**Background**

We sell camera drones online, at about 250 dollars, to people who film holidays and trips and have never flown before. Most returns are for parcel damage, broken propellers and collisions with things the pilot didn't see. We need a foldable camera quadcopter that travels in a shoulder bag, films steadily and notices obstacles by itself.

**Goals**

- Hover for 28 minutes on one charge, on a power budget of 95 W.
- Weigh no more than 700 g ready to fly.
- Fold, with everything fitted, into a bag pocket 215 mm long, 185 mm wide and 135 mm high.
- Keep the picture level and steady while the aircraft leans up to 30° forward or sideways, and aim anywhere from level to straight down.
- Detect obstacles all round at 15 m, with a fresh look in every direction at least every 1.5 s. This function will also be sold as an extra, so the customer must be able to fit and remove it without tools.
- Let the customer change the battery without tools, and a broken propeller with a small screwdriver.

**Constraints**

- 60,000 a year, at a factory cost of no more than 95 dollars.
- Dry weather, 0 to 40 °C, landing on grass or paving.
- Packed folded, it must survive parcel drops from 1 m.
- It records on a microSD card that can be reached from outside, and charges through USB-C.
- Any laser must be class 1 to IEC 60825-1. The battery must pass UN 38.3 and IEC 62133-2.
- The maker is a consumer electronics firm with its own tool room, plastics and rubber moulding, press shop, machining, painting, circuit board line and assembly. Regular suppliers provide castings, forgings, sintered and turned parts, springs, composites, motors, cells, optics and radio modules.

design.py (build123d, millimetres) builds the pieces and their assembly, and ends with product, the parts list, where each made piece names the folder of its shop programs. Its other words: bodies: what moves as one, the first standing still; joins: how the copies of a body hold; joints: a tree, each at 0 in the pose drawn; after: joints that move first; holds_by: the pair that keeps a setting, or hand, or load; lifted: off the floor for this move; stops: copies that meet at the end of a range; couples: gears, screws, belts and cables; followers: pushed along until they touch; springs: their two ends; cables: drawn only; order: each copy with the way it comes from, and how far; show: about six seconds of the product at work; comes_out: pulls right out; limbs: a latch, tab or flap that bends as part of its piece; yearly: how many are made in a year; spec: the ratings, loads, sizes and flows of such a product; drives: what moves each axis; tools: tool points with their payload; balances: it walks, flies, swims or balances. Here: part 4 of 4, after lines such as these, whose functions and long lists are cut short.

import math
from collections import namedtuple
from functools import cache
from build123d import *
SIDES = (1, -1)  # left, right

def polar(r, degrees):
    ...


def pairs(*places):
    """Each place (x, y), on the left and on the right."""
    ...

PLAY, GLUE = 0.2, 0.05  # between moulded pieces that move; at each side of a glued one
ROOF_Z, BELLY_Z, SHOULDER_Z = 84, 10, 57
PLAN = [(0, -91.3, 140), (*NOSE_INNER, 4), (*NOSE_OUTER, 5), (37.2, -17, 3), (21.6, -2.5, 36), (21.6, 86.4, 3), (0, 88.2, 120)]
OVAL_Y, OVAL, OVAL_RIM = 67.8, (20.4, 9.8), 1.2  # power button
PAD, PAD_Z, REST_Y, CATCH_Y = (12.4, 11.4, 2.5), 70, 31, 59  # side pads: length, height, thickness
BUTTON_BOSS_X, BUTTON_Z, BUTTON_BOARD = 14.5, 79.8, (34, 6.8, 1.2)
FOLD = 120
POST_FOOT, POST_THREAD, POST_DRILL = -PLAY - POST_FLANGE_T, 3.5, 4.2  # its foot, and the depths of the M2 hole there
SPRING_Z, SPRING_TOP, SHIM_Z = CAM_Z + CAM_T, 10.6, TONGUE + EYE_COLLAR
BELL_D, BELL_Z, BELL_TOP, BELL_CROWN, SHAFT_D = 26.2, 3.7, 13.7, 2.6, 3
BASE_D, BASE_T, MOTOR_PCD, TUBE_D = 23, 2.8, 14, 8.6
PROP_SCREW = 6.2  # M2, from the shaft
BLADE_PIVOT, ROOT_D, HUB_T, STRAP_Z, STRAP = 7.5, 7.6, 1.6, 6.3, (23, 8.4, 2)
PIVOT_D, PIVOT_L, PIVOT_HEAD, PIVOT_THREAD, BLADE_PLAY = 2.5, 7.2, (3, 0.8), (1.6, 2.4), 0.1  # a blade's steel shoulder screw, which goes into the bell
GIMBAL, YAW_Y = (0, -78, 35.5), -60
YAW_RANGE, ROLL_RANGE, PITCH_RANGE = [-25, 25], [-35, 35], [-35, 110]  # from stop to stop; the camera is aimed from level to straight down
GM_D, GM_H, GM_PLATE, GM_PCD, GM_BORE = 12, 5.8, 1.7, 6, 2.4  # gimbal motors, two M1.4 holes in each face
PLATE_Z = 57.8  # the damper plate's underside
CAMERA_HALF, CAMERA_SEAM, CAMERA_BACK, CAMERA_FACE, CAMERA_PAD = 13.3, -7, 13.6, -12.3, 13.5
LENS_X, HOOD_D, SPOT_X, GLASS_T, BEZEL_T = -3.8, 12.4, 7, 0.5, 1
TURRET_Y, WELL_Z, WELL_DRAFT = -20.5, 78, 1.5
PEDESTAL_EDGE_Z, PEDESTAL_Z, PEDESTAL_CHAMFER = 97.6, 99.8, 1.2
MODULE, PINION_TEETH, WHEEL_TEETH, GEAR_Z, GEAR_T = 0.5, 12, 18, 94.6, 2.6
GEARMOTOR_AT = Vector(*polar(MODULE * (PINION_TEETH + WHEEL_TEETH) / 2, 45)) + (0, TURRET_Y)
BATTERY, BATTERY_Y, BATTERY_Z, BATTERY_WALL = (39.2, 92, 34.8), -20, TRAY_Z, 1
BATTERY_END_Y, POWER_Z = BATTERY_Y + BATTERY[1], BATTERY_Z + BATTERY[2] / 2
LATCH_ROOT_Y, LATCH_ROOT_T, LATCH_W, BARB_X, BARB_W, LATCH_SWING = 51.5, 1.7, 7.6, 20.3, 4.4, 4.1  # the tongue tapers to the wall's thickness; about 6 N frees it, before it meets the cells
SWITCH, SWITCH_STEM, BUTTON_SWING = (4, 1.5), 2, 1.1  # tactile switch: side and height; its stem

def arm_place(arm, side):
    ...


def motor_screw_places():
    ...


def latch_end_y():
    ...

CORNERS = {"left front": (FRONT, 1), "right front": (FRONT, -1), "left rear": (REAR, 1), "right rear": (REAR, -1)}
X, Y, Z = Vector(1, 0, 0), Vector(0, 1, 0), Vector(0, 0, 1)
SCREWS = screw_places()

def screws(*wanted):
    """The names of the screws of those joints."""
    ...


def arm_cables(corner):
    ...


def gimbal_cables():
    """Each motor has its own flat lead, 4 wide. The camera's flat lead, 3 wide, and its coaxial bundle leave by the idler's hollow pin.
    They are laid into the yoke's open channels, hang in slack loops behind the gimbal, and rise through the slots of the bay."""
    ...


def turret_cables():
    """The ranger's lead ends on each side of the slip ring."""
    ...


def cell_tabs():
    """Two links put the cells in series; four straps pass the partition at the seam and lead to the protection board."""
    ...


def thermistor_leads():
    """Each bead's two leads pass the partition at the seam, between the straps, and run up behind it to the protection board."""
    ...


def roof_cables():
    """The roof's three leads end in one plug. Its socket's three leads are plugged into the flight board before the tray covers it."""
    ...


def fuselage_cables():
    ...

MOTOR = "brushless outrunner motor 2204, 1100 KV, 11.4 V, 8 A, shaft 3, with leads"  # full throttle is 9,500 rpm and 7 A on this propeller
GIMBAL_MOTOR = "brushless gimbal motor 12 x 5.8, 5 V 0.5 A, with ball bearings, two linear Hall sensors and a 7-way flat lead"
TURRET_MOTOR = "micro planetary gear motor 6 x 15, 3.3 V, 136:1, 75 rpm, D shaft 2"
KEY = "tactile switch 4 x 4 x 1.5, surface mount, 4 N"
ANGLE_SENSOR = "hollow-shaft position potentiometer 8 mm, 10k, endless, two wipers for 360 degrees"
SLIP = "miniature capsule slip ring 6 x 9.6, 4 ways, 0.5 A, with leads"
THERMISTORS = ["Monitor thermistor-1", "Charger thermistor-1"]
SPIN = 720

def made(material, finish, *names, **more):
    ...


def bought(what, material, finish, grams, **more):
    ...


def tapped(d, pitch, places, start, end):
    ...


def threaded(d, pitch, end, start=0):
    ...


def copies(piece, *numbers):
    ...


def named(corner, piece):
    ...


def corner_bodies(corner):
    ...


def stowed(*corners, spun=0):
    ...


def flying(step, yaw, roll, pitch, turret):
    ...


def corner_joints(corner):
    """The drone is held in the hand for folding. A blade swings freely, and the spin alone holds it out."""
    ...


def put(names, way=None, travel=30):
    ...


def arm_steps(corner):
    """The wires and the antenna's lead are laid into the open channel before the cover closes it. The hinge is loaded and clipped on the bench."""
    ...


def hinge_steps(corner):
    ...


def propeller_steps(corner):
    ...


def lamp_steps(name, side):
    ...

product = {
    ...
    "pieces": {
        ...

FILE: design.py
        **made("PC", "white plastic", "Left lamp lens", "Right lamp lens"),
        **made("PC", "#2a2b2d plastic", "Light band"),
        **made("PC", "#2fb8c0 plastic", "Pod lens"),
        **made("acrylic", "#1c1a1e plastic", "Head window"),
        **made("acetal (POM)", "white plastic", "Detent cam", "Turret wheel"),
        **made("PA6", "white plastic", "Turret pinion"),
        **made("rubber NR", "#3c3d3f rubber", "Foot"),
        **made("TPE", "#5e5f61 rubber", "Arm rest", "Battery catch"),
        **made("stainless steel 420", "stainless steel", "Hinge post", threads=tapped(2, 0.4, [(0, 0)], POST_FOOT, POST_FOOT + POST_THREAD)),
        **made("spring steel", "steel", "Detent spring"),
        **made("aluminium 5052-H32", "aluminium", "Heat plate"),
        **made("FR4", "green", "Flight board", "Gimbal board", "Battery board", "Button board", "Light board"),
        "Motor base": bought(MOTOR, "aluminium 6061", "black anodised", 3, threads=tapped(2, 0.4, [polar(MOTOR_PCD / 2, 45 + 90 * k) for k in range(4)], 0, BASE_T)),
        "Motor stator": bought(MOTOR, "copper on silicon steel", "copper", 9.5),
        "Motor bearing": bought(MOTOR, "bearing steel", "steel", 0.45),
        "Motor bell": bought(MOTOR, "aluminium and steel", "aluminium", 6.6, threads=[*tapped(2, 0.4, [(0, side * PROP_SCREW) for side in SIDES], BELL_TOP, BELL_TOP - BELL_CROWN),
                                                                                    *tapped(PIVOT_THREAD[0], 0.35, pairs((BLADE_PIVOT, 0)), BELL_TOP, BELL_TOP - BELL_CROWN)]),
        "Motor magnets": bought(MOTOR, "neodymium", "nickel", 2.6),
        "Gimbal stator": bought(GIMBAL_MOTOR, "copper on silicon steel", "copper", 1.9, threads=tapped(1.4, 0.3, motor_screw_places(), 0, GM_PLATE + 0.2)),
        "Gimbal rotor": bought(GIMBAL_MOTOR, "aluminium and steel", "black anodised", 1.5, threads=tapped(1.4, 0.3, motor_screw_places(), GM_H, GM_H - GM_PLATE)),
        "Turret motor": bought(TURRET_MOTOR, "steel", "steel", 1.4),
        "Turret motor shaft": bought(TURRET_MOTOR, "steel", "steel", 0.15),
        "Potentiometer": bought(ANGLE_SENSOR, "PBT", "blue plastic", 0.2),
        "Potentiometer wiper": bought(ANGLE_SENSOR, "PBT", "white plastic", 0.05),
        "Slip ring": bought(SLIP, "PBT and brass", "black plastic", 0.5),
        "Slip ring rotor": bought(SLIP, "PBT and brass", "black plastic", 0.1),
        "Idler bearing": bought("ball bearing MR106ZZ, 6 x 10 x 3", "bearing steel", "steel", 0.7),
        "Shim": {"bought": "NYLON M3"},
        "Hinge clip": {"bought": "DIN6799 2.3"},
        "Damper": bought("hollow gimbal damper ball 8 x 8, wall 0.4, 30 Shore A", "silicone", "black rubber", 0.12),
        "Grommet": bought("board grommet 3.6 x 7, groove 5 x 1.2", "silicone", "blue rubber", 0.12),
        "Camera module": bought("4K camera module, 1/3 inch, 90 degree M8 lens, with inertial sensor and spotlight, 3.3 V 1 W", "FR4 and glass", "#3a3560 plastic", 4),
        "Camera glass": bought("cover glass 22.3 x 19.5 x 0.5", "glass", "clear", 0.5),
        "Laser ranger": bought("laser ranging module, 905 nm class 1, 20 m, 3.3 V 0.3 W", "FR4 and glass", "#7a6a50 plastic", 3),
        "Video module": bought("5.8 GHz video and radio module with microSD slot and optical flow camera, 5 V 3 W", "FR4 and steel", "steel", 16),
        "GPS module": bought("satellite receiver and compass module, 25 mm patch, 3.3 V 0.15 W", "ceramic and FR4", "#d8c3a0 plastic", 13),
        "Antenna": bought("self-adhesive dipole antenna 2.4 and 5.8 GHz, 32 x 6", "FR4", "black plastic", 0.2),
        "Cell": bought("high-voltage lithium polymer pouch cell 10.4 x 35 x 79, 3.8 V, 3900 mAh, 10 C", "lithium polymer", "aluminium", 68),
        "Monitor thermistor": bought("NTC thermistor bead 10k, B 3435, with insulated leads", "epoxy", "black plastic", 0.03),
        "Charger thermistor": bought("NTC thermistor bead 100k, B 4100, with insulated leads", "epoxy", "blue plastic", 0.03),
        "Power plug": bought("blade battery connector, female, 6 ways at 2.5, 40 A", "PA6 and copper", "black plastic", 1.2),
        "Power socket": bought("blade battery connector, male, 6 ways at 2.5, 40 A", "PA6 and copper", "black plastic", 1.8),
        "Turret plug": bought("8-way plug, 1 mm pitch, keyed", "PA6 and brass", "white plastic", 0.1),
        "Turret socket": bought("8-way panel socket, 1 mm pitch, keyed", "PA6 and brass", "black plastic", 0.2),
        "Roof plug": bought("16-way plug, two rows at 1.25, keyed", "PA6 and brass", "white plastic", 0.2),
        "Roof socket": bought("16-way wire socket, two rows at 1.25, keyed", "PA6 and brass", "white plastic", 0.3),
        "Power switch": bought(KEY, "steel and PA6", "steel", 0.05),
        "Power switch stem": bought(KEY, "brass", "brass", 0.01),
        **{piece: {"bought": f"TAPPING {d}x{length}", "finish": "blackened steel"} for piece, d, length in SCREWS if piece.startswith("Tapping")},
        "Screw M2x4": {"bought": "ISO7045 M2x4", "finish": "blackened steel"},
        "Motor screw M2x5": bought("wafer-head machine screw M2 x 5, head 5, cross recess, with dry nylon locking patch", "steel", "blackened steel", 0.27, threads=threaded(2, 0.4, 5)),  # 0.06 N m; no liquid threadlocker near PC-ABS
        "Pivot screw": bought("propeller shoulder screw M1.6, shoulder 2.5 x 7.2, head 3, class 10.9, with locking patch", "steel", "blackened steel", 0.35, threads=threaded(PIVOT_THREAD[0], 0.35, PIVOT_L + PIVOT_THREAD[1], PIVOT_L)),
        "Screw M2x3.5": bought("small-head machine screw M2 x 3.5, head 3, cross recess, with locking patch", "steel", "blackened steel", 0.12, threads=threaded(2, 0.4, 3.5)),
        "Screw M1.4x3": bought("wafer-head machine screw M1.4 x 3, head 3, cross recess, stainless, with locking patch", "stainless steel 304", "stainless steel", 0.06, threads=threaded(1.4, 0.3, 3)),  # 0.02 N m
    },
    "bodies": {
        "frame": ["Hull-1"],
        **{name: parts for corner in CORNERS for name, parts in corner_bodies(corner).items()},
        "yaw arm": ["Gimbal rotor-1", "Yaw arm-1", "Gimbal stator-2", *screws("yaw rotor", "roll stator")],
        "yoke": ["Gimbal rotor-2", "Yoke-1", "Yoke arm-1", *copies("Yoke cap", 1, 2), "Gimbal stator-3", *screws("roll rotor", "pitch stator", "yoke")],
        "camera": ["Gimbal rotor-3", "Camera case-1", "Idler bearing-1", "Camera module-1", "Camera front-1", "Camera glass-1", "Camera bezel-1", *screws("pitch rotor", "camera")],
        "head": ["Head bottom-1", "Head top-1", "Head rim-1", "Head window-1", "Laser ranger-1", "Turret wheel-1", "Spindle collar-1", "Potentiometer wiper-1", "Slip ring rotor-1", *screws("head")],
        "turret pinion": ["Turret motor shaft-1", "Turret pinion-1"],
        "battery": ["Battery base-1", "Battery lid-1", "Battery cap-1", *copies("Cell", 1, 2, 3), *THERMISTORS, "Battery board-1", "Power plug-1"],
    },
    "joins": [
        *([piece, "Hull-1", "glue"] for piece in ("Grille-1", "Left lamp plate-1", "Right lamp plate-1")),
        *([f"{name} lamp lens-1", f"{name} lamp plate-1", "glue"] for name in ("Left", "Right")),
        *([piece, "Upper shell-1", "glue"] for piece in (*copies("Arm rest", 1, 2), *copies("Battery catch", 1, 2), "Turret socket-1")),
        *(join for n, corner in enumerate(list(CORNERS)[:2], 1) for join in ([f"Foot-{n}", f"Leg-{n}", "glue"], [f"Antenna-{n}", f"Leg-{n}", "glue"], [f"Light band-{n}", named(corner, "arm"), "glue"])),
        *([named(corner, "cover"), named(corner, "arm"), "glue"] for corner in CORNERS),
        *([f"Pod lens-{n}", named(corner, "cover"), "glue"] for n, corner in enumerate(list(CORNERS)[2:], 1)),
        *([damper, piece, "snap"] for damper in copies("Damper", 1, 2, 3, 4) for piece in ("Hull-1", "Damper plate-1")),
        ["Yoke cap-1", "Yoke-1", "glue"], ["Yoke cap-2", "Yoke arm-1", "glue"], ["Idler bearing-1", "Camera case-1", "glue"],
        ["Camera front-1", "Camera case-1", "glue"], ["Camera glass-1", "Camera front-1", "glue"], ["Camera bezel-1", "Camera glass-1", "glue"],
        ["Pedestal base-1", "Upper shell-1", "snap"], ["Turret motor-1", "Pedestal base-1", "glue"], ["Potentiometer-1", "Pedestal base-1", "glue"], ["Turret plug-1", "Pedestal base-1", "glue"],
        ["Slip ring-1", "Pedestal base-1", "glue"], ["Slip ring rotor-1", "Head bottom-1", "glue"], ["Roof socket-1", "Hull-1", "glue"], ["Roof plug-1", "Roof socket-1", "press"],
        ["Turret wheel-1", "Head bottom-1", "press"], ["Turret pinion-1", "Turret motor shaft-1", "press"],  # a flat carries the torque of each
        ["Spindle collar-1", "Head bottom-1", "glue"], ["Laser ranger-1", "Head bottom-1", "glue"], ["Head rim-1", "Head bottom-1", "glue"], ["Head window-1", "Head rim-1", "glue"],
        ["Battery lid-1", "Battery base-1", "glue"], ["Battery cap-1", "Battery base-1", "glue"], ["Battery cap-1", "Battery lid-1", "glue"],  # cemented along the step joint and the fins
        ["Cell-1", "Battery base-1", "glue"], ["Cell-2", "Cell-1", "glue"], ["Cell-3", "Cell-2", "glue"],  # double-sided tape
        *([bead, "Cell-2", "glue"] for bead in THERMISTORS),  # neutral-cure thermal silicone
        ["Power plug-1", "Battery board-1", "solder"], ["Power switch-1", "Button board-1", "solder"],
    ],
    "joints": [
        *(joint for corner in CORNERS for joint in corner_joints(corner)),
        {"name": "gimbal yaw", "type": "hinge", "on": "frame", "moves": "yaw arm", "at": [0, YAW_Y, PLATE_Z], "axis": Z, "range": YAW_RANGE},
        {"name": "gimbal roll", "type": "hinge", "on": "yaw arm", "moves": "yoke", "at": GIMBAL, "axis": Y, "range": ROLL_RANGE},
        {"name": "gimbal pitch", "type": "hinge", "on": "yoke", "moves": "camera", "at": GIMBAL, "axis": X, "range": PITCH_RANGE},
        {"name": "turret", "type": "hinge", "on": "frame", "moves": "head", "at": [0, TURRET_Y, PEDESTAL_Z], "axis": Z},
        {"name": "turret motor", "type": "hinge", "on": "frame", "moves": "turret pinion", "at": GEARMOTOR_AT + Z * GEAR_Z, "axis": Z},
        {"name": "battery", "type": "slide", "on": "frame", "moves": "battery", "at": [0, BATTERY_Y, POWER_Z], "axis": Y, "range": [-PLAY, PLAN[5][1] - BATTERY_Y + 2], "comes_out": True, "lifted": True,
         "after": {"left latch": LATCH_SWING, "right latch": LATCH_SWING}, "holds_by": ["Battery lid-1", "Upper shell-1"]},
    ],
    "limbs": [{"name": "power button", "of": "Power button-1", "box": [[2.5 - BUTTON_BOSS_X, OVAL_Y - 8, BUTTON_Z - 2], [BUTTON_BOSS_X - 2.5, OVAL_Y + 8, ROOF_Z + 1]], "at": [BUTTON_BOSS_X, OVAL_Y, BUTTON_Z], "axis": -Y,
               "range": [0, BUTTON_SWING], "with": ["Power switch stem-1"]},
              *({"name": f"{name} latch", "of": "Battery lid-1", "box": [[side * 19.3 - 1.75, LATCH_ROOT_Y + 0.5, PAD_Z - LATCH_W / 2 - 0.5], [side * 19.3 + 1.75, latch_end_y() + 0.5, PAD_Z + LATCH_W / 2 + 0.5]],
               "at": [side * (BATTERY[0] - BATTERY_WALL) / 2, LATCH_ROOT_Y, PAD_Z], "axis": Z * side, "range": [0, LATCH_SWING]} for name, side in zip(("left", "right"), SIDES))],
    "stops": [*({"joint": f"{corner} fold", "at": end, "between": [named(corner, "arm"), "Hull-1"]} for corner in CORNERS for end in (0, FOLD)),
              *({"joint": f"gimbal {axis}", "at": end, "between": between} for axis, ends, between in (
                  ("yaw", YAW_RANGE, ["Yaw arm-1", "Damper plate-1"]), ("roll", ROLL_RANGE, ["Yoke-1", "Yaw arm-1"]), ("pitch", PITCH_RANGE, ["Camera case-1", "Yoke arm-1"])) for end in ends)],
    "couples": [{"follows": "turret motor", "drive": "turret", "ratio": -WHEEL_TEETH / PINION_TEETH, "between": ["Turret pinion-1", "Turret wheel-1"]}],
    "followers": [{"joint": f"{corner} detent", "between": [f"Detent cam-{n}", f"Hinge post-{n}"], "toward": -1} for n, corner in enumerate(CORNERS, 1)],
    "springs": [{"copy": f"Detent spring-{n}", "from": [f"{corner} cam", arm_place(*CORNERS[corner]).position + Z * SPRING_Z], "to": [f"{corner} arm", arm_place(*CORNERS[corner]).position + Z * SPRING_TOP]} for n, corner in enumerate(CORNERS, 1)],
    "drives": [
        *({"joint": f"{corner} rotor", "by": [f"Motor stator-{n}", f"Motor bell-{n}"], "rated": 0.03, "peak": 0.054, "speed": 9000 * 6, "brake": False} for n, corner in enumerate(CORNERS, 1)),
        *({"joint": f"gimbal {axis}", "by": [f"Gimbal stator-{n}", f"Gimbal rotor-{n}"], "rated": 0.003, "peak": 0.006, "speed": 300, "brake": False} for n, axis in enumerate(("yaw", "roll", "pitch"), 1)),
        {"joint": "turret", "by": ["Turret motor-1", "Turret motor shaft-1"], "rated": 0.008, "peak": 0.02, "speed": 300, "brake": False},
    ],
    "tools": [{"on": "Camera front-1", "at": Vector(GIMBAL) + (LENS_X, CAMERA_FACE, 0), "payload_kg": 0}],  # the camera is the only load
    "order": [
        *(step for corner in CORNERS for step in arm_steps(corner)),
        {"group": "camera", "steps": [put("Camera case-1"), put(["Gimbal stator-3", "Gimbal rotor-3"], X), put(screws("pitch rotor"), -X, 40), put("Idler bearing-1", -X), put("Camera module-1", -Y), put(screws("camera"), -Y),
                                      put("Camera front-1", -Y), put("Camera glass-1", -Y), put("Camera bezel-1", -Y)]},
        {"group": "gimbal", "steps": [put("Damper plate-1"), put(["Gimbal stator-1", "Gimbal rotor-1"], -Z), put(screws("yaw stator"), Z), put("Yaw arm-1", -Z), put(screws("yaw rotor"), -Z),
                                      put(["Gimbal stator-2", "Gimbal rotor-2"], -Y), put(screws("roll stator"), Y), put("Yoke-1", -Y), put(screws("roll rotor"), -Y),
                                      {"put": ["@camera"], "path": [[-7, 0, 0], [0, -40, 0]]}, put(screws("pitch stator"), X), put("Yoke arm-1", -X), put(screws("yoke"), -X),
                                      put("Yoke cap-1", X), put("Yoke cap-2", -X), put(copies("Damper", 1, 2, 3, 4), Z)]},
        {"group": "turret top", "steps": [put("Pedestal-1"), put("Head bottom-1", Z), put("Turret wheel-1", -Z), put("Spindle collar-1", -Z)]},
        {"group": "turret", "steps": [put("Pedestal base-1"), put("Turret plug-1", -Z), put(["Turret motor-1", "Turret motor shaft-1"], Z), put("Turret pinion-1", Z), put(["Slip ring-1", "Slip ring rotor-1"], Z),
                                      put(["Potentiometer-1", "Potentiometer wiper-1"], Z), put("@turret top", Z), put(screws("pedestal"), -Z),
                                      put("Laser ranger-1", Z), put("Head rim-1", -Y), put("Head window-1", -Y), put("Head top-1", Z), put(screws("head"), Z)]},
        {"group": "protection", "steps": [put("Battery board-1"), put("Power plug-1", -Y)]},
        {"group": "battery", "steps": [put("Battery base-1"), *(put(cell, Z, 40) for cell in copies("Cell", 1, 2, 3)), put(THERMISTORS, Z, 40), put("@protection", Z, 40), put("Battery lid-1", Z), put("Battery cap-1", Y)]},
        {"group": "button board", "steps": [put("Button board-1"), put(["Power switch-1", "Power switch stem-1"], Z)]},
        {"group": "roof", "steps": [put("Upper shell-1"), put("Power button-1", -Z, 60), put("@button board", -Z, 60), put(screws("button"), -Z, 60), put("GPS module-1", -Z), put(screws("gps"), -Z), put("Turret socket-1", Z),
                                    put(["Arm rest-1", "Battery catch-1"], X), put(["Arm rest-2", "Battery catch-2"], -X)]},
        {"group": "flight board", "steps": [put("Flight board-1"), put(copies("Grommet", 1, 2, 3, 4), Z)]},
        put("Hull-1"), put("Heat plate-1", Z, 70), put("Video module-1", Z, 70), put(screws("video"), Z, 70),
        put("Grille-1", Z), *lamp_steps("Left", 1), *lamp_steps("Right", -1), put(copies("Light board", 5, 6), Z), put(screws("left lamp light", "right lamp light"), Z),
        put("@gimbal", -Z, 60), put("Gimbal board-1", Z), put(screws("gimbal board"), Z),  # the dampers are pulled through from above
        *hinge_steps("left rear"), *hinge_steps("right rear"), put("@flight board", Z, 60), *hinge_steps("left front"), *hinge_steps("right front"), put("Roof socket-1", Z),
        put("Battery tray-1", Z, 50), put(screws("tray"), Z, 50), put("Power socket-1", Z),  # all wires are soldered and set in silicone, and all leads plugged in, before the tray covers the board

        put("Roof plug-1", Z), put("@roof", Z, 70), put(screws("shell"), -Z, 70), put("Belly cover-1", -Z), put(screws("belly"), -Z),  # the leads of antennas and camera are plugged in through the hatch
        *(step for corner in CORNERS for step in propeller_steps(corner)), put("@turret", Z), put("@battery", Y, 120),
    ],
    # Rails: PACK, 11.4 V and 22 A in a climb (30 A at full throttle), from the three cells through the battery board's 40 A fuse and transistors and the 40 A blade connector to the flight board;
    #   +5V, 3 A, and +3V3, 2 A, from the flight board's two step-down converters; the turret and the gimbal board each have their own current-limited 3.3 V, 0.6 A, from +5V.
    # Rotor motors, 8 A peak each: four sensorless controllers on the flight board (interlocked gate drivers, 30 V 35 A transistors), three phase wires through each arm. No brakes or encoders.
    #   The battery board measures the whole current and reports it; the flight controller limits the throttle and corrects the compass by it.
    # Cell temperature: two thermistors on the middle cell, one for the battery board's monitor and one for its charger, two leads each.
    # Gimbal motors, 0.5 A each, and their two Hall sensors: three 1.3 A drivers and six analogue inputs of the gimbal board, a flat lead and a socket for each. Each axis homes on its stops.
    # Camera and spotlight: coaxial bundle to the video module; its inertial sensor reaches the gimbal board by a flat lead of its own.
    # Antennas: a coaxial lead through each front arm.
    # Turret motor (1.8 A bridge), potentiometer (two analogue inputs) and laser ranger (serial port, through the slip ring): the flight board's 8-way turret lead, the roof plug and the turret plug.
    # Satellite receiver and compass (+3V3, through the roof plug), video module and gimbal board (+5V): serial ports of the flight board, one lead each. Inertial sensor and barometer are on that board.
    # Lights: +5V, switched in the return; a pair through each arm, and two from the gimbal board to the nose lamps.
    # Stop: the power button joins PACK to the key blade, through the roof plug and the flight board; that wakes the battery's monitor, its controller reads the key, and its transistors cut all drives.
    # Plugs (JST SH): only the lights have 2-way ones, all wired alike; the pack's key and data pair has a 3-way one and the button's pair a 4-way one, each on the outer ways.
    # The arms' wires have their slack for folding in the hull, and the roof's leads 50 mm, ahead of the tray, for plugging in with the roof held open; these loops are left out
    "cables": [*(cable for corner in CORNERS for cable in arm_cables(corner)), *gimbal_cables(), *turret_cables(), *cell_tabs(), *thermistor_leads(), *roof_cables(), *fuselage_cables()],
    "show": [
        {"light": True, "seconds": 0.2},
        flying(1, 20, 15, 40, 150), flying(2, -20, -15, 90, -150), flying(3, 0, 0, 0, 0),
        {"move": stowed(*CORNERS, spun=3 * SPIN), "seconds": 0.8},
        *({"move": {f"{side} {end} fold": FOLD for side in ("left", "right")}, "seconds": 1} for end in ("rear", "front")),
    ],
    "spec": {"grams": 623, "volts": 11.4, "watts": 95, "run_hours": 28 / 60},
}
